Hand-over after our visit to a supplier of workplace aids. It sells and hires equipment to vehicle and aircraft assembly plants, and repairs it in its own workshop.

They need a powered shoulder assist exoskeleton for people who work with their hands above their heads. Tired shoulders are their customers' main complaint. Expect 100 sets a year.

What it must do:
- Bear 6 kg of each arm and its tool (tools weigh up to 2.25 kg).
- Give each shoulder 10 N m of lift continuously and 12 N m at peak, and follow at 240 degrees a second.
- Drive each arm through at least 120 degrees, up to overhead work.
- Change the lift at the press of a button when a tool is picked up or laid down.
- Press on the arm with no more than 100 N.
- Let the wearer lower both arms with the power off.
- Have an emergency stop that can be reached with the arms held up.

Fit and size:
- The load goes to the hips, not to the shoulders.
- Upper arms measure 300 to 380 mm round. Hip-to-shoulder length must adjust by at least 70 mm.
- Total mass is at most 6 kg.
- Hard parts on the back may be at most 250 mm tall, and may stand no more than 130 mm off the small of the back.

Use and upkeep:
- It is worn indoors at 5 to 40 °C, in dust and sweat. Whatever touches the body must come off for washing.
- The battery stays under 100 Wh, so that sets can travel by air, and is changed without tools.
- Wearing parts are changed with ordinary workshop tools.

Cost: parts and assembly should stay under €5,000 a set, with any tooling written off over the first two years.

**Design reasoning**

**What a lifted arm asks for**

1. **A 140 mm lever pushes a cuff under the upper arm.** In the middle of the swing the 12 N m peak gives 12 / 0.14 = 86 N, inside the 100 N limit. Nearer both ends the same torque presses harder, so the controller must limit the force as well. A 100 mm lever would press with 120 N. The 6 kg payload needs about 59 N × 0.14 m = 8.2 N m.

2. **A strut on each side takes the reaction to the hips.** Hanging the hinges from a shoulder harness would load the shoulders that we want to relieve. The strut stands in a free 20 mm ball joint behind the hip and follows the wearer. Such a joint carries almost no moment, so the cuff's push runs along the line from ball to cuff. That line passes the hinge at 140 mm with the lever 71 degrees from the strut, but at 53 mm at 15 degrees and 36 mm at 160. The harness only steadies the frame.

**Keeping the motors off the arms**

3. **The drives sit on the lower back and pull ropes in sheaths.** A motor at the shoulder avoids sheath friction, but the 66 mm motor alone is longer than the 46 mm thick pod and would hang behind the upper arm. We accept about 74% cable efficiency instead. Springs alone would be lighter, but could not change their lift at a button.

4. **The rope runs at 25 mm radius.** At 12 N m it pulls 480 N at the hinge and 480 / 0.74 = 650 N in the box. The lever's 145 degrees take 63 mm of rope. A 35 mm radius would need 89 mm of stroke and a pod over 80 mm wide.

5. **An 8 × 2 mm ball screw pulls the rope.** A plain 8 × 2 screw has a lead angle near 5 degrees, about its friction angle, so it could lock the arm up with the power off. A 4 mm lead would need 8.6 A at the peak, with four times the heat in the windings; the 2 mm lead needs 4.3 A.

6. **The motor matches the continuous load on paper.** 0.11 N m × 2 (belt) × 2π / 0.002 m × 0.86 = 594 N, and 594 × 0.74 × 0.025 = 11 N m. The 12 N m peak takes 0.12 N m, so it is for short lifts only. 240 degrees a second means 6,300 rpm.

**Fitting two drives into a thin back**

7. **Each motor lies beside its screw, joined by a toothed belt.** In line, the 66 mm motor would sit on top of 158 mm of screw and bearings, and the hard parts would grow from 224 to about 268 mm.

8. **The battery lies below the motors, between the screws.** Behind drives and boards, its 38 mm would bring the stand-off, square to the back pad, from 104 to about 141 mm. Six cells hold 21.6 V × 3.4 Ah = 73 Wh.

**Soft in use, weaker near full reach**

9. **Two coil springs join nut and slider on each side.** Together they give 75 N/mm over 10 mm. Their deflection measures the rope's force in the box; a load washer measures it at the pod, beyond the sheath's friction. The controller holds the cuff to 90 N.

10. **A sleeve stops the nut early.** As lever and strut come into line, a small torque makes a large push on the arm. At 160 degrees the springs can hold only 2 mm × 75 = 150 N, or 2.8 N m. Up to 148 degrees they can pass the full 10 N m.

11. **The rope may run ahead.** The slider pushes a loose shuttle that holds the rope's end. A light spring takes the shuttle on when the wearer lifts faster than the drive, so the rope stays taut.

**Load paths**

12. **Pod.** A milled 6061 fork and cheek hold the hinge shaft in two 6800 bearings. The sheath pushes on the fork, close to the pulley, so the rope's force never enters the strut.

13. **Strut.** A 12 mm stainless tube slides in a 16 mm one, and one M5 screw in a slot clamps it from 370 to 450 mm. At the hinge the plain upper tube sees 12,000 N mm from the lever and, square to it, 90 N × 62 mm = 5,600 N mm from the arm's offset. Together they make 13,200 N mm / 114 mm³ = 116 MPa, a little over half the yield of annealed 304. Stress and fatigue at the cross pin's hole and the clamp slot are still to be worked out.

14. **Lever.** It is 6 mm 7075, 17 mm wide at the tip. The arm's axis lies 74 mm inboard, so 90 N twist the lever with 6.7 N m: 6,700 / (0.26 × 17 × 6²) = 42 MPa. The eye round the pivot bush is the tight spot, with an estimated 160 MPa.

15. **Idler.** It bears twice the rope's force, 1.3 kN at peak. Its 6805 bearing is rated at 2.6 kN static, a safety of 2.

**Stopping it**

16. **The stop button sits on the left shoulder strap,** where a raised hand or the chin finds it. It drops each drive's relay and also a separate enable wire. Each driver latches off by itself at 5 A, which is 760 N in the rope and 14 N m. There is no brake: the motors coast and the screws run back.

**How it is made at 100 sets a year**

- Box, lid, hatch, deck, pod shells and covers, sockets, cuffs, stop box and its back: PA12, printed from powder. They come in 13 different shapes. Even at an assumed €8,000 a mould, moulds would add about €520 to each of the first 200 sets. Printing also gives the pods' curved walls and inner posts without draft.
- Hip wings and back plate: 3 mm 7075, cut by laser; the wings are rolled to wide bends.
- Fork, cheek, lever, slider, carrier and head beam: milled aluminium. Lever, cuff, pulley and strut parts serve both sides.
- Pulley, idler, shafts, ball joint and bushes: turned.
- Pads, yoke and straps: cut flat; the domed lumbar pad is moulded.
- Bought: motors, ball screws, rails, bearings, belts, encoders, load washers, battery, switches and buckles.

**Cables**

- Rope and sheath are one finished spare with both ends swaged on. Fork, ferrule, pulley, adjuster, slider and shuttle are slotted to take it from the side.
- The sheath is 350 mm long for struts set up to 425 mm. Long and short settings take other lengths.
- The pod's sensor lead is tied along the sheath.

**Order of assembly**

1. Screw the wings to the back plate and add the box.
2. Build both drives on their plate and screw it in. The timing belt goes on with both its pulleys, because it cannot pass their flanges afterwards.
3. Close the ball joints in their sleeves, fit the sockets, then the arms.
4. Lay the ropes round the idlers into the shuttles and set the adjusters.
5. Fit deck, boards, lid, battery and hatch.
6. Add pads, belt, harness and stop box. Calibrate the sensors and test the stop.

For service, one screw frees each ball joint as a cartridge. A rope is changed with the lid and the pod's shells off. For the strut's guide bush, the clamp screw comes out too, and the cross pin is driven out so that the fork lifts off. A punch through the upper tube's pin hole then serves to tap the tube up, its piston knocks the bush out, and a new bush slips over the tube's free end.

**Check against the brief**

- 6 kg at each arm: met on paper, 8.2 of 10 N m in the middle of the swing and 2.1 of 2.8 N m at 160 degrees.
- 10 and 12 N m: not yet shown for the drive. The springs pass them up to about 148 and 145 degrees, and the motor gives 11 N m at its rating and 12.6 at its 4.5 A limit, but only if the sheath reaches 74%. Measure that, and the motors' heat in the box at 40 °C; if either fails, motor or cooling must change. Both are missed in use near both ends of the swing. With the cuff held to 90 N, 10 N m can be used only from about 38 to 112 degrees, and 12 N m from about 54 to 89. Even 100 N would give only 3.6 N m at 160 degrees, so we ask the buyer: is full lift in mid-swing enough?
- 240 degrees a second: missed near the end of charge. The motor generates 0.028 × 658 = 18.4 V at that speed, and an empty pack gives 18 V. With a fuller pack, to be tested. The motor needs a winding with fewer turns; it draws more current, so driver and trip must be worked out again.
- Driven swing of 120 degrees: met, 145 in all, with less torque near both ends.
- Lift changed at a button: the mode button sits beside the stop, but its control program must still be written and tested.
- 100 N on the arm: to be tested in normal control, where the limit is set to 90 N. Missed if both controllers fail: an estimated 270 N at the low end of the swing, just under the current trip, which the wearer cannot pull down against. The stop button comes too late for that: a separate circuit must read load washer, hinge angle and motor speed, and cut relay and enable wire early enough to keep the push under 100 N while the motor coasts to rest. Its delay and the coasting have to be tested on a dummy arm.
- Arms lowered with power off: to be tested; we expect about 2 N m of drag.
- Stop in reach: to be tested on wearers.
- Load to the hips: the struts lead it there, but their balls stand 56 mm behind the lumbar pad's face, which tips the frame back against the harness. The pull on the shoulders must be worked out and measured; comfort to be tested.
- Arms of 300 to 380 mm: to be tested. The cuff is 102 mm across inside its pad, with an open mouth and a strap. A round arm of 380 mm measures 121 mm, so it must bulge into the mouth; if that pinches, we need a wider cuff.
- Length adjustment: missed. The strut gives 80 mm, but large changes need another sheath; one covers 425 − 370 = 55 mm at most. A sheath long enough for 450 mm must serve all settings, and its wider bow at 370 mm has to be tested.
- Mass of 6 kg: met on paper. An estimate from similar exoskeletons was 4.5 kg; the pieces add up to about 5.1 kg.
- Hard parts on the back: height met, 224 mm. Stand-off met on paper: it is 104 mm square to the back pad, but the box leans back 15 degrees, so its upper rear edge lies further behind the small of the back. With a 34 mm lumbar pad that would be about 135 mm, 5 mm too far. The pad is 28 mm thick, which brings the edge in by 6 × cos 15° = 5.8 mm, to about 129 mm. That is only 1 mm inside the limit, so measure it on wearers, and test comfort with it.
- Dust, sweat and temperature: to be tested. The lid's open vents need a dust filter, which isn't drawn yet.
- Washing: met for the cuff, hip and lumbar pads, which sit on hook-and-loop tape. Missed for the yoke, the belt and the cuff straps, whose webbing is sewn round bars of the frame and the cuffs. Flat strap slides must replace these seams, and the stop box must come off the yoke closed, together with its lead.
- Battery: met for size and change, 73 Wh, behind two thumb screws. For air travel its maker must also show the UN 38.3 tests. Running time is still to be measured.
- Workshop repair: met for ropes and ball joints, by the slotted rope path and the cartridges. Met for the strut's guide bush too: it is lightly pressed in, because a workshop could not change a glued one. Timing belts slide out at the top with their pulleys, once the lid is off and two set screws are loose. Changing the other pressed bushes and bearings has to be tried.
- €5,000: not costed; parts and assembly must be priced before release. Printed nylon, shared left and right parts and bought drive parts serve it.

The model that follows doesn't have the force cut-out, the new motor winding, the longer sheath, the strap slides, the removable stop box or the vents' dust filter yet. I won't release it for trials on wearers without this force cut-out, nor for sale without the rest.

design.py (build123d, millimetres) builds the pieces and their assembly, and ends with product, the parts list, where each made piece names the folder of its shop programs. Its other words: bodies: what moves as one, the first standing still; joins: how the copies of a body hold; joints: a tree, each at 0 in the pose drawn; stops: copies that meet at the end of a range; couples: gears, screws, belts and cables; springs: their two ends; cables: drawn only; order: each copy with the way it comes from, and how far; show: about six seconds of the product at work; stands: false if it is held, hung or bolted down; yearly: how many are made in a year; spec: the ratings, loads, sizes and flows of such a product; drives: what moves each axis; tools: tool points with their payload. Part 1 of 4:

FILE: design.py
"""Shoulder assist exoskeleton: two ball-screw drives with series springs, in a box on the lower back, lift the arms by Bowden cables."""
import math
from functools import cache

from build123d import *


# Belt frame: x forward, y to the wearer's left, z up; its origin lies between the two hip balls.
BELT_AT, BELT_TILT = (-9, 0, 27), 15
BELT_REAR = 25  # where the box meets the hip band
SHEET, BAND_H = 3, 54  # back plate and hip wings
WING_ROOT, WING_KNEE, WING_SIDE, WING_END, WING_TURN = 45, 106, 176, 156, 24
WING_SCREWS, WING_PITCH, WING_ROW = (66, 86), 10, 15  # each wing can be set one pitch further out
WING_BAR, WING_SLOT, WING_EYE = 8, (4, 52), 5  # the belt's slot, and its height on the wing
BACK_EDGE = [(95, -27, 6), (95, 27, 10), (66, 94, 14)]
SEAT_ALONG, PLATE_W, PLATE_H, PLATE_T, PLATE_SCREW = 31.5, 44, 50, 5, 20
SOCKET_SCREWS = [(side * 9.5, high) for high in (5, -16) for side in (-1, 1)]  # across and up

# Hip ball
BALL_D, BALL_OUT, BALL_SWING = 20, 33, 33
SOCKET_FOOT, SOCKET_NOSE, SOCKET_W, SOCKET_TOP, FUNNEL = -24, (19, 22), (36, 40), (11, 16), (31.6, 40)  # the funnel's size at its floor, and its slope
SEAT_D, SEAT_UP, SEAT_DOWN, SEAT_BORE = 23, 5.5, 10, 12
SEAL_CORD, SEAT_GAP = 1.8, 1.2  # an O-ring lies on the ball's equator, and each seat ends this far from it
SLEEVE_D, SLEEVE_FOOT, SLEEVE_TOP, SLEEVE_THREAD, SOCKET_FLOOR, SOCKET_FLOOR_T = 27, -15.5, 9, 6.5, -17, 4
CAP_THREAD, CAP_PITCH, CAP_RELIEF, CAP_SCREW = 24, 1, (22.6, 1.5), 5
CAP_PINS, CAP_PIN_HOLE = [(-8, 0), (8, 0)], (3.2, 3)
DISC, DISC_FREE, DISC_FITTED = (8.2, 16, 0.4), 0.9, 0.6  # disc spring DIN 2093 C 16: 140 N as fitted, and 115 N when the seats have settled by 0.1
STUD_NECK, STUD_COLLAR, STUD_SEAT, STUD_END, STUD_FLAT, STUD_SPANNER = 9.5, (15, 3.5), 20.5, 31, 9.2, 13
STUD_THREAD, STUD_PITCH, STUD_RELIEF, PLUG_THREAD = 12, 1, (10.5, 2), 12

# Strut: z from the ball's centre up to the hinge.
STRUT_L, STRUT_FORWARD, STRUT_OUT, STRUT_SPIN = 425, 2.5, 6, 13
LOWER_D, LOWER_WALL, UPPER_D, UPPER_WALL = 16, 1.2, 12, 1.5
LOWER_BORE, UPPER_BORE, UPPER_GROUND = 14, 9.5, 11.95  # the tubes are reamed and ground where they fit
LOWER_FROM, LOWER_TO, SPIGOT, GLUE_GAP = 33, 304, 20, 0.1
CLAMP_AT, CLAMP_TURN, CLAMP_THREAD = 224, 230, 5
SHORTER, LONGER, SLOT_W, SLOT_EDGE = 55, 25, 5.2, 0.3  # the slot's edge is broken
PISTON_L, GUIDE_L, GUIDE_LIP, SLIDE_PLAY = 18, 16, 1.5, 0.1

# Pod: origin on the hinge, x forward, y up the strut, z outboard. Fork, pulley
POD_W, POD_H, POD_MID, POD_FULL, POD_WALL = 70, 132, -18, 2.7, 2
POD_SEAM, POD_CROWN, POD_BACK, COVER_SEAT = 16, 27, -19, 23
COVER_SCREWS = [(-4, -34, 25.5), (4, -34, 25.5), (0, 39, 24)]  # x, y and the top of the boss
SHELL_SCREWS = [(-2, 21), (-15, -20)]
SHEATH_LAND = -63.5  # behind the sheath's slot, the shell's wall and the cover's tab end square at this height
LEVER_L, LEVER_T, LEVER_Z, LEVER_TIP, LEVER_ROOT, LEVER_BOSS = 140, 6, 9, 17, 25, 36
LEVER_AT, LEVER_LOW, LEVER_HIGH, LEVER_PCD = 56, 15, 160, 24  # angles from the strut
ROPE_D, ROPE_R, ROPE_Z, ROPE_GROOVE, ROPE_HOLE, SHEATH_D, LEAD_D = 2, 25, 2, 2.2, 2.5, 5, 2.5  # stainless rope 7 x 19, in round grooves
PULLEY_D, PULLEY_W, PULLEY_FOOT, NIPPLE_D, NIPPLE_R, NIPPLE_TURN = 56, 8, -2, 5, 23.5, 60
PRESS, TIGHT, JOURNAL, HOUSED = 0.03, 0.02, 0.006, 0.01  # interference of hubs that carry no torque (s6), of pins, and of a bearing on its shaft (k5) and in its seat (N7)
HINGE_BEARING, SHAFT_D, SHAFT_END, MAGNET = (10, 19, 5), 12, -10.5, (6, 2.5)
FORK_BACK, FORK_FACE, FORK_TOP, CHEEK_Z, CHEEK_T, HUB_R, BEARING_LIP = -9, -3, 8.5, 15.5, 6, 16, 16
FORK_FOOT, FORK_LUG, FORK_NECK, FORK_REAR, FORK_SOCKET, CROSS_PIN = -59, -44, -24, -30.5, 18, -54
CHEEK_SCREWS, ROPE_SLOT = [(-18, -31), (-18, -39.5)], 3
KEEPER_R, SHELL_KEEPERS, COVER_KEEPER = 29, (10, 60), 160  # posts that keep a slack rope on the pulley
STOP_AT, STOP_PIN, BUMPER_D = (29, 15.7), 4, 8  # along and across the lever at each end of its range
ENCODER_EARS, ENCODER_H = 12.8, 5.5
ADJUSTER_HEAD, ADJUSTER_THREAD, ADJUSTER_RELIEF, ADJUSTER_SEAT = (9, 8), 15, 1.6, 2
LOAD_CELL, FERRULE_SPIGOT, FERRULE_HOLE = (5.3, 10, 4), (5.1, 10), 5.2  # the sheath bears on the fork through a load washer: bore, outside, height

# Cuff: origin at the foot of the pivot's boss, y along the arm. It is 102 across inside its pad, and closes round arms of 300 to 380.
CUFF_W, CUFF_T, CUFF_BOSS, CUFF_TURN, CUFF_PAD = 78, 3.5, 8, 12, 4
CUFF_CENTRE, CUFF_R, CUFF_TIPS, CUFF_CORNER = (19, -57), 55, (37, 258), 10  # x and z of the arm's axis; the shell's inner radius, and the angles of its tips
CUFF_SWELL, CUFF_FLARE = (1, 4.2), (25, 11, -12)  # between its edges the outside grows, and shifts away from the tips; the boss's radii and root
CUFF_BAR, CUFF_SLOT, CUFF_STRAP, CUFF_LAP = 6, (3, 51), 50, 20
CUFF_HOOK, CUFF_TAIL = 50, 18  # the hook tape on the end of the strap's tail, and how far that reaches past the middle bend
CUFF_KNEES = (22, 16), (59, -32, 40), (42, 16)  # the strap's bends: reach from the outer slot, radius and angle from the arm's axis, reach from the inner slot; each with its radius
PIVOT_D, PIVOT_BUSH, PIVOT_FLANGE, PIVOT_PLAY = 10, 12, (18, 1), 0.1  # flanged composite bush 10 x 12 x 12
PIVOT_HUB = (16.5, 5)  # on the lever's inner face; the long bush in it carries the cuff's tilting moment: diameter and height
PIVOT_WASHER = (16, 1)  # it and the thrust washer under it overlap the lever's bore by 2 all round
PIN_SHANK, PIN_HEAD, PIN_SEAT, PIN_THREAD, PIN_HOLLOW = 16, (20, 1.5), -1, (5, 11), (12, 4)

# Box: origin at the foot of its front face, x to the wearer's right, y up, z rearward. Its width
BOX_DROP, BOX_WALL, BOX_SEAM, BOX_SIDE, BOX_DEEP = 4, 2.5, 38, 43, 65
BOX_EDGE, LID_FLAT = [(83, 0), (122, 29), (122, 188)], [(44, 6), (55, 17), (55, 160)]
LID_SCREWS, LID_HOLE, LID_RECESS = [(114.5, 180.5), (114.5, 33)], 4.8, 8  # M4: ISO 273 coarse, and DIN 974
BOX_SCREWS = [(22, 40), (22, 88)]
NOTCH_X, NOTCH_Y, NOTCH_Z, NOTCH_ROOF, SPANNER_ROOM = 104, (99, 137), 28, 10, (4, 23)
LUG_BAR, LUG_SLOT, LUG_T = 8, (4, 40), 8
LUG_POSTS, LUG_RIB = (20, 8), (90, 10)  # the posts' width at foot and head; half length and width of the rib that takes the harness's pull to the box's corners
LEAD_IN, STOP_IN, SWITCH_AT, SWITCH_CUT = (112, 114, 10), (-96, 12, 6), (163, 21), (19.2, 13)  # holes: place and size
HATCH_OPEN, HATCH_Y, HATCH_SCREW, HATCH_T, HATCH_HOOK = (62, 106), 65, 38, 2, 3
GUARD_Y, GUARD_NOTCHES, GUARD_OPEN = (162, 163.6), {"switch": 10, "stop": 7}, 55.5  # the wall that shuts the belts off; width and height of its notches for two plugs
GUARD_RIB = 101, (150.4, 152)  # ribs of the box shut the way round the head beam's ends: their inner edge, and where they lie
LAMP_AT, LAMP_HOLE = (17.6, 4.6), 4  # the lamp's place on the main board
BATTERY, BATTERY_R, BATTERY_Y, APRON = (56, 70, 38), 8, 48, (84, 12, 6)
PULL_W, PULL_Z, FINGER_Y, FINGER_W, FINGER_ROOT, FINGER_BARB = 20, (26, 61), 24, 14, 28, 0.7  # the battery's loop, and the fingers that keep it in its well

# Drives, in the box's frame
PLATE_Z, DRIVE_T = 6.5, 4
DRIVE_EDGE = [(80, 4, 4), (100, 19, 4), (100, 56, 10), (118.5, 76, 6), (118.5, 95.5, 1), (100, 95.5, 2), (100, 166, 6)]
SCREW_X, SCREW_Z, SCREW_LEAD, SCREW_Y, SCREW_TOP = 61.5, 28, 2, (11.5, 152), 184.5  # ball screw 8 x 2
NUT_D, NUT_L, NUT_HOLE = 14, 12, (9.1, 5.25)
MOTOR_X, MOTOR_D, MOTOR_L, MOTOR_PCD, MOTOR_PILOT, BELT_TAKE_UP = 17, 30, 66, 22, 12, 1
PINION_TEETH, WHEEL_TEETH, BELT_TEETH, BELT_PITCH, PULLEY_Y = 20, 40, 75, 2, 168.5  # GT2, 6 wide
BEAM_Y, BEAM_WEB, BEAM_TOP, BEAM_FEET, BEAM_DOWEL, BEAM_ARCH = (149, 164), 3, 39.5, (77, 91.5), 84.5, (30, 52.5, 22.5)
DOWEL_DEEP, DOWEL_SLOT = 6, (1, 3.02)  # one dowel places the beam; the other stands in a slot, and only clocks it: play along the beam, and width
SPAR_X, SPAR_T, SPAR_FOOT, SPAR_TOP, SPAR_ARCH, SPAR_SCREWS, SPAR_TIE = 93.5, 6, 16.5, 33, (24.5, 81, 20), (20.5, 85.5, 128), 27
SPAR_WINDOWS = [(92, 121, 12, 26), (134, 145, 10, 20)]
THRUST_BEARING, FOOT_BEARING, IDLER_BEARING, RETAINER_SCREW, RETAINER_T = (6, 17, 6), (6, 13, 5), (25, 37, 7), 13, 1.5
THRUST_SHIM = (11, 17, 0.2)  # DIN 988, under each pair; picked from 0.15 to 0.5 so that the pair stands up to 0.05 proud and the retainer preloads it
THRUST_SEAT = 2 * THRUST_BEARING[2] + THRUST_SHIM[2]
ROD_X, ROD_D, ROD_L, ROD_THREAD, CARRIER_T, CARRIER_W, CARRIER_H = 19.5, 6, 55, (5, 9.5), 9, 54, 20
BUSH_D, BUSH_FLANGE, BUSH_NOSE = 8, 1, 10
SPRING_D, SPRING_WIRE, SPRING_COILS, SPRING_FREE, SPRING_TRAVEL = 17, 3, 8, 46, 10  # a pair gives 75 N/mm and 830 N at its stop; the peak torque needs 650, and the driver trips at 760
NUT_STOP, TOP_SQUEEZE = (8.6, 11.8, 16, 1.5), 1  # bore, tube and flange; how far the nut can still press the springs with the lever at its high stop
SLIDER_TOP, SLIDER_FOOT, SLIDER_TOE, ROPE_PLANE = 142.5, 3.5, 12, 12
SENSOR_AT, SENSOR, SENSOR_STUD, PLUNGER_D = (7.5, 6.8), (7, 30), 4, 2.5
RAIL_Y, RAIL_L, RAIL_PITCH, CARRIAGE_H, CARRIAGE_HOLES = 107.5, 115, 20, 10, (15, 16)  # miniature rail, size 9
IDLER_Y, IDLER_R, IDLER_RIM, IDLER_HUB, ROPE_OUT = 53, 25, (1.5, 4.6), 42, 87
IDLER_SEAT, IDLER_LIP = 1.1, (34.5, 1.2)  # its bearing has a static rating of 2.6 kN, and bears twice the rope's force: 1.3 kN at the peak torque
POST_FOOT, POST_SPIGOT, POST_CUP, POST_PCD = 28, (8, 3.5), (20, 4.5), 14
CABLE_STOP_AT, CABLE_STOP, CABLE_STOP_SCREWS = 34, ((-12, 5), 20, 16.5), [(-7.5, -5), (-7.5, 5)]
FOOT_Y, FOOT_W, FOOT_SCREWS, FOOT_TAB, FOOT_LIP, FOOT_FLOAT, FOOT_SLIP, THRUST_LIP = (4, 12), 18, (4.5, 16), (9, 24), 11, 1, 0.02, 13
SCREW_CLEAR, CIRCLIP_GROOVE = 12.5, (23.9, 1.3, 1.7)  # DIN 471 25 x 1.2: root, width and edge
ROPE_LUG, ROPE_STOP, SHUTTLE, SHUTTLE_ROOM = (-2.5, 6.5, 3), (4.5, 6), ((-8.8, 5), 8, 9), (71.5, 17.5, 8)
TAKE_UP_AT, TAKE_UP_ROD, ROD_SEAT = -6, 3, 4.5
TAKE_UP_D, TAKE_UP_WIRE, TAKE_UP_COILS, TAKE_UP_FREE = 5, 0.5, 90, 165  # 3 to 8 N
IDLER_KEEPER, KEEPER = (30.3, 262), (3.2, 6, 8)
END_SWITCHES = [(75, 88.5, 0), (79, 137, 180)]
DECK_T, BOARD_T, CRADLE_FLOOR, CRADLE_SCREWS, DECK_SCREW = 2, 1.6, 3, (7.5, 89), 40
DRIVER_Z, MAIN_Z = 45, 47.5  # the main board's pins, 3.5 long, end 2.6 above the motors
MAIN_BOARD, MAIN_AT, MAIN_HOLES = (104, 52), 134, [(31, -21), (31, 21)]
DRIVER_BOARD, DRIVER_AT, DRIVER_HOLES = (44, 66), (57, 45), [(18, -28), (18, 11)]
FENCE_FROM, FENCE_T, FENCE_PLAY, DRIVER_RIB = 40, 2, 0.3, 2.4  # a driver's plug end lies on a rib between two fences
DRIVER_LIP = (4.5, 1, 0.1)  # their lips over its corners: length, reach and play
MAIN_PLUGS = {"battery": 0, "supply": 42, "stop": -9, "switch": -20, "pod": -5.4, "ends": 6.5, "deflection": 17.5}  # along the edge that each stands at
DRIVER_PLUGS, PLUG_UP = {"phases": -14, "supply": 1.5, "sensors": 15}, 4
BOARD_CORNER, PLUG_PEG = 3, 4.6  # the peg of a Micro-Fit socket, from the edge
VOLTS, MOTOR_AMPS, TRIP_AMPS = 21.6, 4.5, 5  # the most that a motor is given, and where its driver latches off

# Belt, pads and harness. Corners of a strap's middle line: two coordinates and the radius.
WEBBING, LINER_T, HIP_PAD_T, YOKE_T, YOKE_CLOTH = 1, 5, 10, 8, 2
BELT_W, BELT_FRONT, BELT_LIFT, BELT_LAP = 50, 276, 7, 40  # straight webbing, which rises toward the buckle by this angle
BELT_TAIL, CHEST_TAIL = (136, -44, 9, 195), (72, -33, 6, 100)  # length; slant, radius and angle of the bend that it falls in
BELT_HEM, CHEST_HEM, HEM_TAPE = 8, 11, 0.5  # the bound ends of both tails, and the thickness of their tape
KEEPER_SEWN, KEEPER_ROOM = 8, 2.4  # the loops on the front straps that the belt slides in
LOOP_AT, LOOP_W, LINER_TOP, LINER_DIP = 115, 30, 42, 33
LUMBAR, LUMBAR_RIM, LUMBAR_AT = (188, 110, 28), (4, 5), 28  # the pad's thickness keeps the box's upper edge within 130 of the small of the back
STRAP_Y, STRAP_W, CHEST_X, CHEST_Z, LOCK_Z, STRAP_END = 76, 25, 243, 417, 355, 42
YOKE_LINE = [(0, 298), (52, 483, 110), (106, 543, 62), (168, 538, 60), (CHEST_X, 458, 80), (CHEST_X, 381)]
STOP_BOX, STOP_BOX_Y, STOP_BOX_WALL, STOP_BOX_SCREWS = (32, 46, 21), 80, 2, [(-10, 15), (10, 15)]  # stop and mode buttons on top of the left shoulder, where a raised hand finds them
SADDLE_T, SADDLE_FLANGE, MODE_GUARD = 2, (6, 1.2), (14, 17, 9)
BUCKLES = {50: (57, 10, 78, 51, 4.6, 5, 1.8, 9), 20: (26, 7.5, 42, 27, 3.2, 2.8, 1.3, 5)}  # width, thickness, length, socket, slot, bar, wall, mouth

PITCH = {2: 0.4, 2.5: 0.45, 3: 0.5, 4: 0.7, 5: 0.8, 6: 1, 10: 1.5}
CLEAR = {2: 2.4, 2.5: 2.9, 3: 3.4, 4: 4.5, 5: 5.5}
UP, DOWN, CUT = (Align.CENTER, Align.CENTER, Align.MIN), (Align.CENTER, Align.CENTER, Align.MAX), Mode.SUBTRACT


def polar(r, degrees):
    return Vector(r * math.cos(math.radians(degrees)), r * math.sin(math.radians(degrees)))


def left_of(way):
    return Vector(-way.Y, way.X)


def turn_at(a, b, c):
    """The ways into and out of the corner b, and the angle that it turns to the left."""
    way_in, way_out = (Vector(*b[:2]) - Vector(*a[:2])).normalized(), (Vector(*c[:2]) - Vector(*b[:2])).normalized()
    return way_in, way_out, math.atan2(way_in.cross(way_out).Z, way_in.dot(way_out))


def outline(*corners):
    """A face through corners (x, y) or (x, y, radius)."""
    arcs = []
    for a, b, c in zip(corners[-1:] + corners[:-1], corners, corners[1:] + corners[:1]):
        way_in, way_out, angle = turn_at(a, b, c)
        radius, tip = b[2] if len(b) > 2 else 0, Vector(*b[:2])
        reach = radius * abs(math.tan(angle / 2))
        arcs.append((tip - way_in * reach, way_in, tip + way_out * reach))
    edges = [Edge.make_tangent_arc(start, way, end) for start, way, end in arcs if (end - start).length > 1e-6]
    edges += [Edge.make_line(a[2], b[0]) for a, b in zip(arcs, arcs[1:] + arcs[:1]) if (b[0] - a[2]).length > 1e-6]
    face = Face(Wire(edges))
    return face if face.normal_at().Z > 0 else -face


def left_and_right(corners):
    return [*corners, *((-c[0], *c[1:]) for c in reversed(corners))]


def post(d, z0, z1, *places, mode=Mode.ADD):
    """Round posts or holes along z."""
    with Locations(*[(x, y, z0) for x, y, *_ in places or [(0, 0)]]):
        Cylinder(d / 2, z1 - z0, align=UP, mode=mode)


def block(xs, ys, zs, mode=Mode.ADD):
    with Locations((sum(xs) / 2, sum(ys) / 2, sum(zs) / 2)):
        Box(*(abs(b - a) for a, b in (xs, ys, zs)), mode=mode)


def bore(d, deep):
    Cylinder(d / 2, deep, align=DOWN, mode=CUT)


def tapped(m, deep, blind=True):
    bore(m, deep)
    if blind:
        bore(m - PITCH[m], deep + 2 * PITCH[m])


def seat(d, deep, tight=TIGHT):
    """A bored or reamed seat with its lead-in; a bearing or pin of size d is a press fit in it."""
    bore(d - tight, deep)
    Cone(d / 2 - 0.1, d / 2 + 0.3, 0.4, align=DOWN, mode=CUT)


def countersunk(m, deep):
    bore(CLEAR[m], deep)
    Cone(m / 2, 1.12 * m, 0.62 * m, align=DOWN, mode=CUT)


def from_below(z, *places):
    return Locations(*[Location((x, y, z), (180, 0, 0)) for x, y, *_ in places])


def from_above(z, *places):
    return Locations(*[(x, y, z) for x, y, *_ in places])


def turned(*profile):
    """Revolves a profile of (radius, z) about z."""
    revolve(Plane.XZ * outline(*profile), Axis.Z)


def ring(inner, outer, z0, z1, edge=0.3):
    a, b = inner / 2, outer / 2
    inside = [(a + edge, z1), (a, z1 - edge), (a, z0 + edge), (a + edge, z0)] if inner else [(0, z1), (0, z0)]
    turned((b - edge, z0), (b, z0 + edge), (b, z1 - edge), (b - edge, z1), *inside)


def other_hand(part):
    with BuildPart() as left:
        add(part)
        mirror(about=Plane.XZ, mode=Mode.REPLACE)
    return left.part


def oval(degrees, full):
    """The point in that direction on an oval of radius 1; full: 2 is a circle, 4 nearly a square."""
    ray = polar(1, degrees)
    return ray / (abs(ray.X) ** full + abs(ray.Y) ** full) ** (1 / full)


def pebble(width, height, full, z0, z1, crown, inset=0, centre=0, count=12):
    """A shell's smooth body: an oval at z0 that draws in, more and more, to a small flat at z1. Its sections lie at even steps."""
    half, rise = width / 2 - inset, z1 - z0 - math.copysign(inset, z1 - z0)
    side = Edge.make_spline([(half * (p := oval(6 * k, crown)).X, rise * p.Y) for k in range(14)])
    sections = []
    for k in range(count):
        wide, z, _ = side.position_at(k / (count - 1))
        points = [(wide * (p := oval(15 * i, full)).X, centre + (wide + (height - width) / 2) * p.Y, z0 + z) for i in range(24)]
        sections.append(Wire([Edge.make_spline(points, periodic=True, parameters=list(range(25)))]))
    return Solid.make_loft(sections)


def across(flat, x):
    spans = [e.bounding_box() for e in flat.intersect(Edge.make_line((x, -500), (x, 500))).edges()]
    return sorted((s.min.Y, s.max.Y) for s in spans)


class Strip:
    """Sheet or webbing that follows a middle line in the xz plane. Laid flat it runs along x, and `at` lists where its corners and ends lie."""

    def __init__(self, t, corners):
        self.t, self.corners, self.bends, self.at = t, corners, [], [0]
        start, run = Vector(*corners[0][:2]), 0
        way = (Vector(*corners[1][:2]) - start).normalized()
        origin = start - left_of(way) * t / 2
        self.plane = Plane((origin.X, 0, origin.Y), x_dir=(way.X, 0, way.Y), z_dir=(-way.Y, 0, way.X))
        for a, b, c in zip(corners, corners[1:], corners[2:]):
            way_in, way_out, angle = turn_at(a, b, c)
            reach, arc = b[2] * abs(math.tan(angle / 2)), b[2] * abs(angle)
            run += (Vector(*b[:2]) - start).dot(way_in) - reach
            self.bends.append((run, run + arc, b[2] - t / 2, math.degrees(angle), 0))
            self.at.append(run + arc / 2)
            start, run = Vector(*b[:2]) + way_out * reach, run + arc
        self.length = run + (Vector(*corners[-1][:2]) - start).length
        self.at.append(self.length)

    def cut(self, flat):
        self.flat = flat
        return self

    def plain(self, width, r=1):
        return self.cut(outline(*[(x, y * width / 2, r) for x, y in ((0, -1), (self.length, -1), (self.length, 1), (0, 1))]))

    def droop(self, x, slant, radius, angle):
        """A loose tail falls in one more bend, which begins at x on the middle line and slants across it."""
        self.bends.append((x, x + radius * math.radians(angle), radius - self.t / 2, angle, slant))
        return self

    def far_end(self):
        """The frame on the middle of the far end, as it lies folded."""
        place = self.plane.location
        for x0, x1, radius, angle, slant in self.bends:
            askew, centre = Pos(x0, 0) * Rot(0, 0, -slant) * Pos(-x0, 0), self.t + radius if angle > 0 else -radius
            place = place * askew * Pos(x0, 0, centre) * Rot(0, -angle, 0) * Pos(-x1, 0, -centre) * askew.inverse()
        return place * Pos(self.length, 0, self.t / 2)

    def folded(self):
        flat, place, done, parts, t = self.flat, self.plane.location, -1, [], self.t
        between = lambda a, b: flat.intersect(outline((a, -500), (b, -500), (b, 500), (a, 500))).faces()
        for x0, x1, radius, angle, slant in [*self.bends, (2 * self.length, 0, 0, 0, 0)]:
            if slant:
                askew = Pos(x0, 0) * Rot(0, 0, -slant) * Pos(-x0, 0)
                flat, place, done = askew.inverse() * between(done, self.length + 1)[0], place * askew, -1
            parts += [place * Solid.extrude(face, (0, 0, t)) for face in between(done, x0)]
            if not angle:
                break
            centre = t + radius if angle > 0 else -radius
            swing = lambda share: Pos(x0, 0, centre) * Rot(0, -angle * share, 0) * Pos(0, 0, -centre)
            for spans in zip(*[across(flat, x0 + (x1 - x0) * k / 8) for k in range(9)]):
                ribs = [swing(k / 8) * Wire.make_polygon([(0, a, 0), (0, b, 0), (0, b, t), (0, a, t)]) for k, (a, b) in enumerate(spans)]
                if all(math.dist(span, spans[0]) < 1e-4 for span in spans):
                    parts.append(place * Solid.revolve(Face(ribs[0]), abs(angle), Axis((x0, 0, centre), (0, -angle, 0))))
                else:
                    parts.append(place * Solid.make_loft(ribs))
            place, done = place * swing(1) * Pos(-x1, 0, 0), x1
        return parts[0].fuse(*parts[1:], tol=1e-4) if parts[1:] else parts[0]


def beside(corners, gap):
    """The same line, moved to its left."""
    out = []
    for k, c in enumerate(corners):
        if 0 < k < len(corners) - 1:
            way_in, way_out, angle = turn_at(*corners[k - 1:k + 2])
            p = Vector(*c[:2]) + left_of((way_in + way_out).normalized()) * gap / math.cos(angle / 2)
            out.append((p.X, p.Y, c[2] - gap * math.copysign(1, angle)))
        else:
            a, b = corners[:2] if k == 0 else corners[-2:]
            p = Vector(*c[:2]) + left_of((Vector(*b[:2]) - Vector(*a[:2])).normalized()) * gap
            out.append((p.X, p.Y))
    return out


def along(a, b, distance):
    p = Vector(*a[:2]) + (Vector(*b[:2]) - Vector(*a[:2])).normalized() * distance
    return p.X, p.Y


def eye(bar, heading, bar_w, bar_t, side, tail, between=0.1):
    """Corners of webbing that turns round a bar and is sewn to itself, from its free end on; it leaves along heading, on that side of the bar."""
    way, half, r = polar(1, heading), (bar_t + WEBBING) / 2 + 0.02, 1.5 * WEBBING
    sewn, ramp = half - WEBBING - between, bar_w + 2 * half
    local = [(ramp + tail, sewn), (ramp, sewn, r), (bar_w + 0.6, -half, r), (-WEBBING, -half, r), (-WEBBING, half, r)]
    return [(*tuple(Vector(*bar) + way * a + left_of(way) * side * n)[:2], *rest) for a, n, *rest in local]


def slot_at(x, size):
    return Pos(x, 0) * outline(*[(a * size[0] / 2, b * size[1] / 2, 1) for a, b in ((-1, -1), (1, -1), (1, 1), (-1, 1))])


def sewn(strip):
    with BuildPart() as piece:
        add(strip.folded())
    return piece.part


# Frames of the right side; both() adds the mirror image for the left.
def mirrored(place):
    plane = Plane(place)
    origin, x, z = (Vector(v.X, -v.Y, v.Z) for v in (plane.origin, plane.x_dir, plane.z_dir))
    return Plane(origin, x_dir=x, z_dir=z).location


def both(*places):
    return [*places, *map(mirrored, places)]


BELT = Pos(BELT_AT) * Rot(0, -BELT_TILT, 0)
PLAN = BELT * Plane((0, 0, 0), x_dir=(0, 1, 0), z_dir=(1, 0, 0)).location  # x to the left, y up, z forward
WAIST = PLAN * Pos(0, WING_EYE, WING_END) * Rot(-BELT_LIFT, 0, 0) * Pos(0, 0, -WING_END)  # the webbing's own plane
BOX = BELT * Plane((BELT_REAR, 0, -BOX_DROP), x_dir=(0, -1, 0), z_dir=(-1, 0, 0)).location
WING_MID = BELT_REAR + SHEET / 2
WING_LINE = [(-WING_ROOT, WING_MID), (-WING_KNEE, WING_MID, 40), (-WING_SIDE, WING_MID + (WING_SIDE - WING_KNEE) * math.tan(math.radians(WING_TURN)), 26), (-WING_SIDE, WING_END)]
SEAT_Y, SEAT_X = along(*WING_LINE[1:3], SEAT_ALONG)
SOCKET = BELT * Pos(SEAT_X, SEAT_Y) * Rot(0, 0, WING_TURN) * Pos(-SHEET / 2 - PLATE_T - BALL_OUT, 0)
SLEEVE = Pos(SOCKET.position)  # it stands plumb in the leaning socket, so that the strut swings as far forward as back
STRUT = SLEEVE * Rot(STRUT_OUT, STRUT_FORWARD, -STRUT_SPIN)
POD = STRUT * Pos(0, 0, STRUT_L) * Rot(90, 0, 0)
LEVER = POD * Rot(0, 0, LEVER_AT - 90)
PIVOT = POD * Pos(polar(LEVER_L, LEVER_AT - 90)) * Rot(0, 0, CUFF_TURN)
CUFF = PIVOT * Pos(0, 0, LEVER_Z - PIVOT_HUB[1] - PIVOT_FLANGE[1] - PIVOT_PLAY - CUFF_BOSS)
PIN_END = CUFF_BOSS + PIVOT_FLANGE[1] + PIVOT_HUB[1] + LEVER_T + PIVOT_WASHER[1] + 2 * PIVOT_PLAY
CAP_TOP = -SEAT_DOWN - DISC_FITTED
CAP_PIN_TOP = CAP_TOP + DISC[2] + 0.1
CLAMP = STRUT * Pos(0, 0, CLAMP_AT) * Rot(0, 0, CLAMP_TURN)
CLAMP_SEAT = LOWER_D / 2 * math.cos(math.asin(SLOT_W / LOWER_D) + 2 * SLOT_EDGE / LOWER_D)  # the screw's head bears on the rim of the slot's chamfer
UPPER_FROM, UPPER_TO = CLAMP_AT + PISTON_L / 2, STRUT_L + FORK_FOOT + FORK_SOCKET
PLUG_REAM, PISTON_REAM = SPIGOT + 1, LOWER_TO - CLAMP_AT + SHORTER + PISTON_L / 2 + 2
STOPS = [tuple(polar(STOP_AT[0], a - 90) + polar(STOP_AT[1], a - 90 + side * 90))[:2] for a, side in ((LEVER_LOW, -1), (LEVER_HIGH, 1))]
LEAD_OFF = (SHEATH_D + LEAD_D) / 2
UPRIGHT = Rot(-90, 0, 0)  # turns a round piece's axis along y
ROPE_PER_DEGREE = math.radians(ROPE_R)
SLIDER_Y = SLIDER_TOP - (LEVER_HIGH - LEVER_AT) * ROPE_PER_DEGREE
SPRING_FITTED = ROD_L - CARRIER_T - BUSH_FLANGE
RAIL_X, IDLER_X = SCREW_X - ROD_X, SCREW_X + IDLER_R
SHUTTLE_Y, TAKE_UP_Y = SLIDER_Y + CARRIER_T / 2, (FOOT_TAB[1] - ROD_SEAT, BEAM_Y[0] + SHUTTLE_ROOM[2] + ROD_SEAT)
TAKE_UP_FITTED = SHUTTLE_Y - FOOT_TAB[1]
NUT_END = SLIDER_TOP - ROD_L - CARRIER_T / 2 + NUT_L + TOP_SQUEEZE
OUTLET = Pos(Vector(IDLER_X, IDLER_Y, ROPE_PLANE) + polar(IDLER_R, ROPE_OUT - 90) + polar(CABLE_STOP_AT, ROPE_OUT)) * Rot(0, 0, ROPE_OUT - 90)
LEAD_HOLE = Pos(*LEAD_IN[:2], NOTCH_Z) * Rot(180, 0, 0)
STOP_HOLE = Pos(STOP_IN[0], BOX_EDGE[2][1], STOP_IN[1]) * UPRIGHT


# ---------------------------------------------------------------- hip frame
def back_plate_holes():
    wing = [(side * x, row * WING_ROW) for side in (-1, 1) for x in WING_SCREWS for row in (-1, 1)]
    return wing + [(side * x, y - BOX_DROP) for side in (-1, 1) for x, y in BOX_SCREWS]


def make_back_plate():
    with BuildPart() as plate:
        with BuildSketch():
            add(outline(*left_and_right(BACK_EDGE)))
            with Locations(*back_plate_holes()):
                Circle(CLEAR[3] / 2, mode=CUT)
            with Locations((0, 2)):
                RectangleRounded(92, 28, 10, mode=CUT)
            with Locations((0, 60)):
                RectangleRounded(120, 32, 10, mode=CUT)
        extrude(amount=SHEET)
    return plate.part


WING_TAPS = [(x, row * WING_ROW) for x in range(WING_SCREWS[0] - WING_PITCH, WING_SCREWS[1] + 1, WING_PITCH) for row in (-1, 1)]


def wing_strip(left):
    strip, hand, half = Strip(SHEET, WING_LINE), -1 if left else 1, BAND_H / 2
    middle = strip.bends[0][1] + SEAT_ALONG - WING_LINE[1][2] * math.tan(math.radians(WING_TURN / 2))
    end = Pos(strip.length, hand * WING_EYE) * Rot(0, 0, hand * BELT_LIFT)  # it widens for the belt's slot, and stands square to the belt
    low, high = ((end * Pos(0, hand * side * (half + WING_EYE))).position for side in (-1, 1))
    edge = [(0, -hand * half, 6), (low.X, -hand * half, 4), (high.X, high.Y, 4), (high.X - 14, high.Y - hand * 2, 8), (high.X - 28, hand * half, 12), (0, hand * half, 6)]
    holes = [Pos(middle + side, hand * height) * Face(Wire.make_circle(CLEAR[5] / 2)) for side, height in SOCKET_SCREWS]
    return strip.cut(outline(*edge).cut(end * slot_at(-WING_BAR - WING_SLOT[0] / 2, WING_SLOT), *holes))


def plate_tap(left):
    """The screw that holds the socket plate while the socket is fitted, in the wing's frame."""
    place = SOCKET * Pos(BALL_OUT + PLATE_T, 0, PLATE_SCREW) * Rot(0, -90, 0)
    return mirrored(PLAN).inverse() * mirrored(place) if left else PLAN.inverse() * place


def hip_wing(left):
    with BuildPart() as wing:
        add(wing_strip(left).folded())
        with from_above(BELT_REAR + SHEET, *[(-x, y) for x, y in WING_TAPS]):
            tapped(3, SHEET, blind=False)
        with Locations(plate_tap(left)):
            tapped(4, SHEET, blind=False)
    return wing.part


def make_right_hip_wing():
    return hip_wing(False)


def make_left_hip_wing():
    return hip_wing(True)


def make_socket_plate():
    """Lies with x down the socket."""
    with BuildPart() as plate:
        with BuildSketch():
            RectangleRounded(PLATE_H, PLATE_W, 9)
            with Locations(*[(-high, side) for side, high in SOCKET_SCREWS]):
                Circle(CLEAR[5] / 2, mode=CUT)
            with Locations((-PLATE_SCREW, 0)):
                Circle(CLEAR[4] / 2, mode=CUT)
        extrude(amount=PLATE_T)
    return plate.part


def swing_cone(z):
    """Radius of the room that the stud's neck sweeps at height z."""
    slope = math.radians(BALL_SWING)
    return z * math.tan(slope) + STUD_NECK / 2 / math.cos(slope)


SOCKET_HOLES = [Location((BALL_OUT, side, high), (0, 90, 0)) for side, high in SOCKET_SCREWS]


@cache
def make_right_socket():
    floor, rise = FUNNEL[0] / 2, SOCKET_TOP[1]
    with BuildPart() as socket:
        for z, nose, width in zip((SOCKET_FOOT, SOCKET_TOP[1] + 1), SOCKET_NOSE, SOCKET_W):
            with BuildSketch(Plane.XY.offset(z)):
                half = width / 2
                add(outline((BALL_OUT, -half - 1), (BALL_OUT, half + 1), (-nose, half - 1, half - 5), (-nose, 1 - half, half - 5)))
        loft()
        slope = math.degrees(math.atan2(SOCKET_TOP[1] - SOCKET_TOP[0], BALL_OUT + SOCKET_NOSE[1]))
        split(bisect_by=Plane(Pos(BALL_OUT, 0, SOCKET_TOP[1]) * Rot(0, -slope, 0)), keep=Keep.BOTTOM)
        top, foot = socket.faces().sort_by(Axis.Z)[-1], socket.faces().sort_by(Axis.Z)[0]
        fillet([e for e in top.edges() if e.center().X < BALL_OUT - 1], 3.5)
        fillet([e for e in foot.edges() if e.center().X < BALL_OUT - 1], 2.5)
        with BuildPart(mode=Mode.PRIVATE) as pocket:  # the ball joint stands on its floor, and lifts out as one; the funnel leaves room for the strut's foot
            turned((0, SOCKET_FLOOR), (SLEEVE_D / 2, SOCKET_FLOOR), (SLEEVE_D / 2, SLEEVE_TOP - 0.6), (floor, SLEEVE_TOP),
                   (floor + rise * math.tan(math.radians(FUNNEL[1])), SLEEVE_TOP + rise), (0, SLEEVE_TOP + rise))
            post(CAP_PIN_HOLE[0] - 0.3, SOCKET_FLOOR, SOCKET_FLOOR + CAP_PIN_HOLE[1] - 0.5, *CAP_PINS, mode=CUT)  # pegs that keep the cap from turning
            post(CLEAR[CAP_SCREW], SOCKET_FLOOR - SOCKET_FLOOR_T, SOCKET_FLOOR)  # the screw that holds it goes in from below
            post(2 * CAP_SCREW + 0.5, SOCKET_FOOT - 6, SOCKET_FLOOR - SOCKET_FLOOR_T)
        add(SOCKET.inverse() * SLEEVE * pocket.part, mode=CUT)
        with Locations(*SOCKET_HOLES):
            bore(6, 9)  # heat-set inserts M5
    return socket.part


def make_left_socket():
    return other_hand(make_right_socket())


# ---------------------------------------------------------------- strut
def make_foot_plug():
    a, b, c, top = STUD_COLLAR[0] / 2, LOWER_D / 2, (LOWER_BORE - GLUE_GAP) / 2, LOWER_FROM + SPIGOT
    core = (STUD_THREAD - STUD_PITCH) / 2
    with BuildPart() as plug:
        turned((core, STUD_SEAT), (a, STUD_SEAT), (b, LOWER_FROM - 2), (b, LOWER_FROM), (c, LOWER_FROM), (c, top - 0.6), (c - 0.6, top), (core, top))
        with from_below(STUD_SEAT, (0, 0)):
            bore(STUD_THREAD, PLUG_THREAD)
    return plug.part


def make_lower_tube():
    with BuildPart() as tube:
        with BuildSketch(Plane.XY.offset(LOWER_FROM)):
            Circle(LOWER_D / 2)
            Circle(LOWER_D / 2 - LOWER_WALL, mode=CUT)
        extrude(amount=LOWER_TO - LOWER_FROM)
        post(LOWER_BORE, LOWER_FROM, LOWER_FROM + PLUG_REAM, mode=CUT)
        post(LOWER_BORE, LOWER_TO - PISTON_REAM, LOWER_TO, mode=CUT)
        with BuildSketch(Plane.YZ):
            with Locations((0, CLAMP_AT + (LONGER - SHORTER) / 2)):
                SlotCenterToCenter(LONGER + SHORTER, SLOT_W, rotation=90)
        extrude(amount=LOWER_D, mode=CUT)
        outside = tube.faces().sort_by(SortBy.AREA)[-1]
        chamfer(outside.edges().filter_by_position(Axis.Z, CLAMP_AT - SHORTER - SLOT_W, CLAMP_AT + LONGER + SLOT_W), SLOT_EDGE)
    return tube.part


def make_upper_tube():
    with BuildPart() as tube:
        with BuildSketch(Plane.XY.offset(UPPER_FROM)):
            Circle(UPPER_GROUND / 2)
            Circle(UPPER_D / 2 - UPPER_WALL, mode=CUT)
        extrude(amount=UPPER_TO - UPPER_FROM)
        post(UPPER_BORE, UPPER_FROM, UPPER_FROM + PLUG_REAM, mode=CUT)
        with Locations(Location((0, UPPER_D, STRUT_L + CROSS_PIN), (-90, 0, 0))):
            bore(3, 2 * UPPER_D)
    return tube.part


# ---------------------------------------------------------------- pod
@cache
def pod_body(top, inset=0):
    return pebble(POD_W, POD_H, POD_FULL, POD_SEAM, POD_CROWN if top else POD_BACK, 3 if top else 5.2, inset, POD_MID)


POD_EXITS = [(0, 0, LOWER_D + 1, UPPER_D + 1), (-ROPE_R, ROPE_Z, SHEATH_D + 1.5, SHEATH_D + 1.5)]  # strut and sheath: x, z, hole, and slot to the seam


@cache
def make_right_pod_shell():
    edge, under_head = LEVER_ROOT / 2 + 0.5, FORK_LUG - LOAD_CELL[2] - ADJUSTER_HEAD[1] - 0.4
    low, high = (polar(edge, a - 90 + side * 90) for a, side in ((LEVER_LOW, -1), (LEVER_HIGH, 1)))
    with BuildPart() as shell:
        add(pod_body(False))
        with BuildPart(mode=CUT):
            add(pod_body(False, POD_WALL))
            post(6, POD_BACK, PULLEY_FOOT + PULLEY_W, *[polar(KEEPER_R + 3, a) for a in SHELL_KEEPERS], mode=CUT)
            for side in (-1, 1):  # two ribs under the ferrule's head keep it in the fork
                block([side * reach - ROPE_R for reach in (SHEATH_D / 2 + 0.75, 10)], (under_head - POD_WALL, under_head), (POD_BACK, ROPE_Z + 4), CUT)
        block((FORK_REAR - 0.3, -ROPE_R), (FORK_LUG - 0.3, FORK_LUG + 8), (FORK_BACK - 0.3, FORK_FACE), CUT)  # room for the corner of the fork's lug
        post(8, POD_BACK + 1.5, FORK_BACK, *SHELL_SCREWS)
        post(CLEAR[3], POD_BACK, FORK_BACK, *SHELL_SCREWS, mode=CUT)
        post(6, POD_BACK - 1, FORK_BACK - 4, *SHELL_SCREWS, mode=CUT)
        with BuildSketch(Plane.XY.offset(LEVER_Z - 1)):  # the lever's slot
            Polygon(low, low + polar(100, LEVER_LOW - 89), (80, -100), (80, 100), high + polar(100, LEVER_HIGH - 91), high, align=None)
        extrude(amount=POD_SEAM, mode=CUT)
        for x, z, hole, slot in POD_EXITS:
            with Locations(Location((x, FORK_FOOT, z), (-90, 0, 0))):
                bore(hole, 40)
            block((x - slot / 2, x + slot / 2), (-POD_H, FORK_FOOT), (z, POD_SEAM), CUT)
        with Locations(Location((-ROPE_R, FORK_FOOT, ROPE_Z - LEAD_OFF), (-90, 0, 0))):
            bore(LEAD_D + 1, 40)  # the pod's lead lies under the sheath
        block((-POD_W / 2, -ROPE_R), (-POD_H, SHEATH_LAND), (ROPE_Z - LEAD_OFF, POD_SEAM), CUT)
    return shell.part


def make_left_pod_shell():
    return other_hand(make_right_pod_shell())


@cache
def make_right_pod_cover():
    with BuildPart() as cover:
        add(pod_body(True))
        add(pod_body(True, POD_WALL), mode=CUT)
        for x, y, top in COVER_SCREWS:
            post(7, CHEEK_Z + CHEEK_T, top, (x, y))
        post(CLEAR[2.5], POD_SEAM, COVER_SEAT, *COVER_SCREWS, mode=CUT)
        post(5, COVER_SEAT, POD_CROWN, *COVER_SCREWS, mode=CUT)
        for y in (POD_MID - 14, POD_MID + 14):  # tongues that line the seam up
            block((POD_WALL + 0.7 - POD_W / 2, POD_WALL + 2.3 - POD_W / 2), (y - 3, y + 3), (POD_SEAM - 3, POD_SEAM + 4.5))
        post(3.5, ROPE_Z - 2.5, POD_SEAM + 5.5, polar(KEEPER_R + 1.75, COVER_KEEPER))
        for x, z, hole, slot in POD_EXITS:  # tabs that close the shell's slots
            rear, top = (-POD_W / 2, SHEATH_LAND - 0.2) if x else (0.2 - slot / 2, FORK_FOOT)
            with BuildPart():
                add(pod_body(False))
                add(pod_body(False, POD_WALL), mode=CUT)
                block((rear, x + slot / 2 - 0.2), (-POD_H, top), (z + hole / 2, POD_SEAM), Mode.INTERSECT)
    return cover.part


def make_left_pod_cover():
    return other_hand(make_right_pod_cover())


def lever_screws(turn=0):
    return [tuple(polar(LEVER_PCD / 2, NIPPLE_TURN + turn + 120 * k))[:2] for k in range(3)]


def lever_outline():
    with BuildSketch() as sketch:
        Circle(LEVER_BOSS / 2)
        add(outline((0, -LEVER_ROOT / 2), (55, -10, 200), (LEVER_L + LEVER_TIP / 2, -LEVER_TIP / 2, 8), (LEVER_L + LEVER_TIP / 2, LEVER_TIP / 2, 8), (55, 10, 200), (0, LEVER_ROOT / 2)))
        fillet(sketch.vertices().filter_by_position(Axis.X, 5, 20), 8)
    return sketch.sketch


def make_lever():
    hub, high = PIVOT_HUB
    with BuildPart() as lever:
        extrude(lever_outline(), amount=LEVER_T)
        chamfer(lever.faces().sort_by(Axis.Z)[-1].edges(), 0.5)
        with from_above(LEVER_T, (0, 0)):
            seat(SHAFT_D, LEVER_T, 0)
        post(hub, -high, 0, (LEVER_L, 0))
        with from_below(-high, (LEVER_L, 0)):
            bore(PIVOT_BUSH, high + LEVER_T)
            Cone(PIVOT_BUSH / 2, PIVOT_BUSH / 2 + 0.8, 0.8, align=DOWN, mode=CUT)
        with from_above(LEVER_T, *lever_screws()):
            countersunk(4, LEVER_T)
    return lever.part

# ---------------------------------------------------------------- cuff
def round_the_arm(r, degrees):
    """A point (x, z) at that radius and angle from the arm's axis."""
    return tuple(Vector(*CUFF_CENTRE) + polar(r, degrees))[:2]


CUFF_MID = CUFF_R + CUFF_T / 2
CUFF_ENDS = list(zip(CUFF_TIPS, (1, -1)))  # each tip's angle, and the way from it into the shell


def make_cuff():
    (grow, shift), (root, top, low), half = CUFF_SWELL, CUFF_FLARE, CUFF_W / 2
    with BuildPart() as cuff:  # thin at its edges and tips, 8 thick where the arm's load passes to the pivot: 9 MPa under 90 N
        for y, share in ((-half, 0), (0, 1), (half, 0)):
            with BuildSketch(Plane.XZ.offset(y)), Locations(round_the_arm(share * shift, sum(CUFF_TIPS) / 2)):
                Circle(CUFF_R + CUFF_T + share * grow)
        loft()
        turned((0, low), (root, low), (top, CUFF_BOSS), (0, CUFF_BOSS))
        with BuildSketch(Plane.XZ):
            with Locations(CUFF_CENTRE):
                Circle(CUFF_R)
            add(outline(CUFF_CENTRE, *[round_the_arm(3 * CUFF_R, a) for a in (CUFF_TIPS[1], sum(CUFF_TIPS) / 2 + 180, CUFF_TIPS[0])]))
        extrude(amount=CUFF_W, both=True, mode=CUT)
        for tip, inward in CUFF_ENDS:  # round corners, and the strap's slot
            (x, z), way, out = round_the_arm(CUFF_MID, tip), polar(1, tip + 90 * inward), polar(1, tip)
            with BuildSketch(Plane((x, 0, z), x_dir=(way.X, 0, way.Y), z_dir=(out.X, 0, out.Y))):
                Rectangle(2 * CUFF_CORNER, CUFF_W + 2)
                with Locations((2 * CUFF_CORNER, 0)):
                    RectangleRounded(4 * CUFF_CORNER - 0.4, CUFF_W + 0.2, CUFF_CORNER, mode=CUT)
                add(slot_at(CUFF_BAR + CUFF_SLOT[0] / 2, CUFF_SLOT))
            extrude(amount=2 * CUFF_T, both=True, mode=CUT)
        post(PIN_SHANK + 0.3, PIN_SEAT, CUFF_BOSS, mode=CUT)  # the pivot pin goes in from the arm's side, and the pad covers its head
        post(PIN_HEAD[0] + 0.4, -2 * CUFF_BOSS, PIN_SEAT, mode=CUT)
    return cuff.part


def cuff_pad_strip():
    r, bare, flat = CUFF_R - CUFF_PAD / 2, 15, 3  # it leaves this angle free at each tip
    start, angle = CUFF_TIPS[0] + bare, CUFF_TIPS[1] - CUFF_TIPS[0] - 2 * bare
    line = [tuple(Vector(*round_the_arm(r, start)) + polar(reach, start + 90))[:2] for reach in (-flat, r * math.radians(angle) + flat)]
    return Strip(CUFF_PAD, line).plain(CUFF_W - 4, 2).droop(flat, 0, r, angle)


def make_cuff_pad():
    return sewn(cuff_pad_strip())


def cuff_strap_lines():
    """The strap's eyes at the outer and the inner slot, and its run from the first to the last bend before the second."""
    bar, eyes, knees = math.degrees(CUFF_BAR / CUFF_MID), [], []
    for (tip, inward), (reach, r), lap, between in zip(CUFF_ENDS, CUFF_KNEES[::2], (0, CUFF_LAP), (WEBBING, 0.1)):
        heading = tip + inward * (bar / 2 - 90)
        eyes.append(eye(round_the_arm(CUFF_MID, tip + inward * bar), heading, CUFF_BAR, CUFF_T, -1, lap, between))
        knees.append((*tuple(Vector(*eyes[-1][-1][:2]) + polar(reach, heading))[:2], r))
    middle = (*round_the_arm(*CUFF_KNEES[1][:2]), CUFF_KNEES[1][2])
    return eyes[0], [eyes[0][-1][:2], knees[0], middle, knees[1]], eyes[1]


def cuff_strap_strip():
    outer, line, inner = cuff_strap_lines()
    tail = beside([*line[:3], along(line[2], line[3], CUFF_TAIL)], 2 * WEBBING)
    return Strip(WEBBING, [*tail[:0:-1], *outer[1:], *line[1:], *inner[::-1]]).plain(CUFF_STRAP)


def hook_tape_strip():
    line = cuff_strap_lines()[1]
    return Strip(WEBBING, beside([along(line[2], line[1], CUFF_HOOK - CUFF_TAIL), line[2], along(line[2], line[3], CUFF_TAIL)], WEBBING)).plain(CUFF_STRAP)


def make_hook_tape():  # sewn under the tail's end, it grips anywhere on the strap; its 25 cm2 hold 200 N
    return sewn(hook_tape_strip())


def make_cuff_strap():  # loop-faced webbing, sewn at the inner slot; at the outer it is pulled tight and folded back over itself
    return sewn(cuff_strap_strip())


# ---------------------------------------------------------------- box
def box_section(corners, z, inset=0, radius=8):
    line = [(x, y, radius) for x, y in left_and_right(corners)]
    return Pos(0, 0, z) * outline(*beside([line[-1], *line, line[0]], inset)[1:-1])


def lid_body(inset, z0):
    flat, crease = BOX_DEEP - inset, BOX_SIDE - 0.6 * inset
    faces = [box_section(BOX_EDGE, z0, inset), box_section(BOX_EDGE, crease - 2, inset), box_section(BOX_EDGE, crease, inset + 1.5), box_section(LID_FLAT, flat, 0.7 * inset)]
    return Solid.make_loft([face.outer_wire() for face in faces], ruled=True)


def notch_section(side, wall):
    half, (low, high) = BOX_EDGE[2][0], NOTCH_Y
    corners = [(NOTCH_X - wall, low - wall), (half, low - wall), (half, high + NOTCH_ROOF + 1.2 * wall), (NOTCH_X - wall, high + 0.6 * wall)]
    return outline(*[(side * x, y) for x, y in corners])


def apron_section(gap):
    half, foot, radius = APRON
    return Plane.XZ.offset(-BOX_EDGE[2][1]) * outline(*left_and_right([(half - gap, foot + gap, radius - gap), (half - gap, BOX_SEAM)]))


def make_box():
    half, top = BOX_EDGE[2]
    with BuildPart() as box:
        extrude(box_section(BOX_EDGE, 0), amount=BOX_SEAM)
        fillet(box.faces().sort_by(Axis.Z)[0].edges(), 2)
        extrude(box_section(BOX_EDGE, BOX_WALL, BOX_WALL), amount=BOX_SEAM, mode=CUT)
        post(11, BOX_WALL, BOX_SEAM, *left_and_right(LID_SCREWS))
        with from_above(BOX_SEAM, *left_and_right(LID_SCREWS)):
            bore(5, 9)  # heat-set inserts M4
        post(14, -SHEET, 0, *left_and_right(BOX_SCREWS))  # feet on the back plate
        post(CLEAR[3], -SHEET, BOX_WALL, *left_and_right(BOX_SCREWS), mode=CUT)
        post(5, 0, 0.8, *left_and_right([(x, WING_ROW + BOX_DROP) for x in WING_SCREWS]), mode=CUT)  # room for the screws' tips
        post(5, BOX_WALL - 0.8, BOX_WALL, *spots(KEEPER_HOLE), mode=CUT)
        extrude(apron_section(0), amount=BOX_WALL, mode=CUT)  # with the lid off, a key reaches motors and belts from above
        for side in (-1, 1):  # notches for the Bowden cables; the cable stop is the floor, and a spanner reaches the adjuster's nut from the side
            extrude(Pos(0, 0, BOX_WALL) * notch_section(side, BOX_WALL), amount=NOTCH_Z)
            extrude(notch_section(side, 0), amount=NOTCH_Z, mode=CUT)
            block((side * NOTCH_X, side * half), (NOTCH_Y[0] - SPANNER_ROOM[0], NOTCH_Y[0]), (0, SPANNER_ROOM[1]), CUT)
            block((side * GUARD_RIB[0], side * half), GUARD_RIB[1], (BOX_WALL, BOX_SEAM))
        with Locations(*box_pair(LEAD_HOLE)):
            bore(LEAD_IN[2], BOX_WALL + 1)  # grommets; the plug of the pod's lead passes this hole
        with Locations(STOP_HOLE):
            bore(STOP_IN[2], BOX_WALL + 1)
        block((-half, BOX_WALL - half), *[(c - s / 2, c + s / 2) for c, s in zip(SWITCH_AT, SWITCH_CUT)], CUT)  # rocker switch
        block((-LUG_RIB[0], LUG_RIB[0]), (top - LUG_RIB[1], top - BOX_WALL), (BOX_WALL, APRON[1]))
        with BuildSketch():  # lug for the harness
            add(outline(*left_and_right([(LUG_SLOT[1] / 2 + LUG_POSTS[0], top - 3), (LUG_SLOT[1] / 2 + LUG_POSTS[1], top + 1 + LUG_SLOT[0] + LUG_BAR, 5)])))
            with Locations((0, top + 1 + LUG_SLOT[0] / 2)):
                RectangleRounded(LUG_SLOT[1], LUG_SLOT[0], 1, mode=CUT)
        extrude(amount=LUG_T)
    return box.part


def box_pair(*places):
    """Places in the box's frame, and their mirror images on the left."""
    return [BOX.inverse() * place for place in both(*[BOX * place for place in places])]


def make_lid():
    with BuildPart() as lid:
        add(lid_body(0, BOX_SEAM))
        with BuildPart(mode=CUT):
            add(lid_body(BOX_WALL, BOX_SEAM - 1))
            post(11, BOX_SEAM - 1, BOX_DEEP, *left_and_right(LID_SCREWS), mode=CUT)
            post(8, BOX_DEEP - 6, BOX_DEEP, (-HATCH_SCREW, HATCH_Y), (HATCH_SCREW, HATCH_Y), mode=CUT)
            block((-BOX_EDGE[2][0], BOX_EDGE[2][0]), GUARD_Y, (BEAM_TOP + 1, BOX_DEEP), CUT)  # keeps a finger in the open hatch from the belts
        for plug, width in GUARD_NOTCHES.items():
            block([MAIN_PLUGS[plug] + side * width / 2 for side in (-1, 1)], GUARD_Y, (BOX_SEAM, GUARD_OPEN), CUT)
        post(LAMP_HOLE, BOX_SEAM, BOX_DEEP, (LAMP_AT[0], MAIN_AT + LAMP_AT[1]), mode=CUT)
        post(LID_HOLE, BOX_SEAM, BOX_DEEP, *left_and_right(LID_SCREWS), mode=CUT)
        post(LID_RECESS, BOX_SEAM + 3, BOX_DEEP, *left_and_right(LID_SCREWS), mode=CUT)
        post(4, BOX_DEEP - 5, BOX_DEEP, (-HATCH_SCREW, HATCH_Y), (HATCH_SCREW, HATCH_Y), mode=CUT)  # heat-set inserts M3
        with BuildSketch(Plane.XY.offset(BOX_DEEP)):
            with Locations((0, HATCH_Y)):
                RectangleRounded(*HATCH_OPEN, 3)
            with Locations((-78, 118), (78, 118)), GridLocations(1, 8, 1, 6):  # vents
                SlotOverall(24, 2.5)
        extrude(amount=-20, mode=CUT)
        extrude(apron_section(0.3), amount=BOX_WALL)
        for side in (-1, 1):  # tongues that line the seam up
            inner = BOX_EDGE[2][0] - BOX_WALL - 0.3
            for y in (60, 165):
                block((side * (inner - 1.6), side * inner), (y - 8, y + 8), (BOX_SEAM - 3, BOX_SIDE - 0.5))
    return lid.part


def make_hatch():
    reach, foot = BOX_DEEP - PLATE_Z - CRADLE_FLOOR - BATTERY[2], -HATCH_OPEN[1] / 2
    with BuildPart() as hatch:
        with BuildSketch():
            RectangleRounded(2 * HATCH_SCREW + 14, HATCH_OPEN[1] + 6, 8)
        extrude(amount=HATCH_T)
        chamfer(hatch.faces().sort_by(Axis.Z)[-1].edges(), 1)
        with BuildSketch(), Locations((0, -HATCH_HOOK / 2)):
            RectangleRounded(HATCH_OPEN[0] - 0.6, HATCH_OPEN[1] - 0.6 - HATCH_HOOK, 2.7)
            RectangleRounded(HATCH_OPEN[0] - 4, HATCH_OPEN[1] - 4 - HATCH_HOOK, 1, mode=CUT)
        extrude(amount=-2)
        block((-20, 20), (foot + 0.3, foot + 2), (-BOX_WALL - 1.9, 0))  # it is slid down on to this hook, and stays when its screws are out
        block((-20, 20), (foot + 0.6 - HATCH_HOOK, foot + 2), (-BOX_WALL - 1.9, -BOX_WALL - 0.3))
        with Locations((0, BATTERY_Y - HATCH_Y)), GridLocations(36, 48, 2, 2):  # ribs that hold the battery down
            Box(2, 14, reach, align=DOWN)
        post(CLEAR[3], 0, HATCH_T, (-HATCH_SCREW, 0), (HATCH_SCREW, 0), mode=CUT)
    return hatch.part


def battery_loop_strip():
    x, (low, top) = (BATTERY[0] + WEBBING) / 2, PULL_Z
    return Strip(WEBBING, [(-x, low), (-x, top, 14), (x, top, 14), (x, low)]).plain(PULL_W)


def make_battery_loop():  # a finger draws the pack out by it
    return sewn(battery_loop_strip())
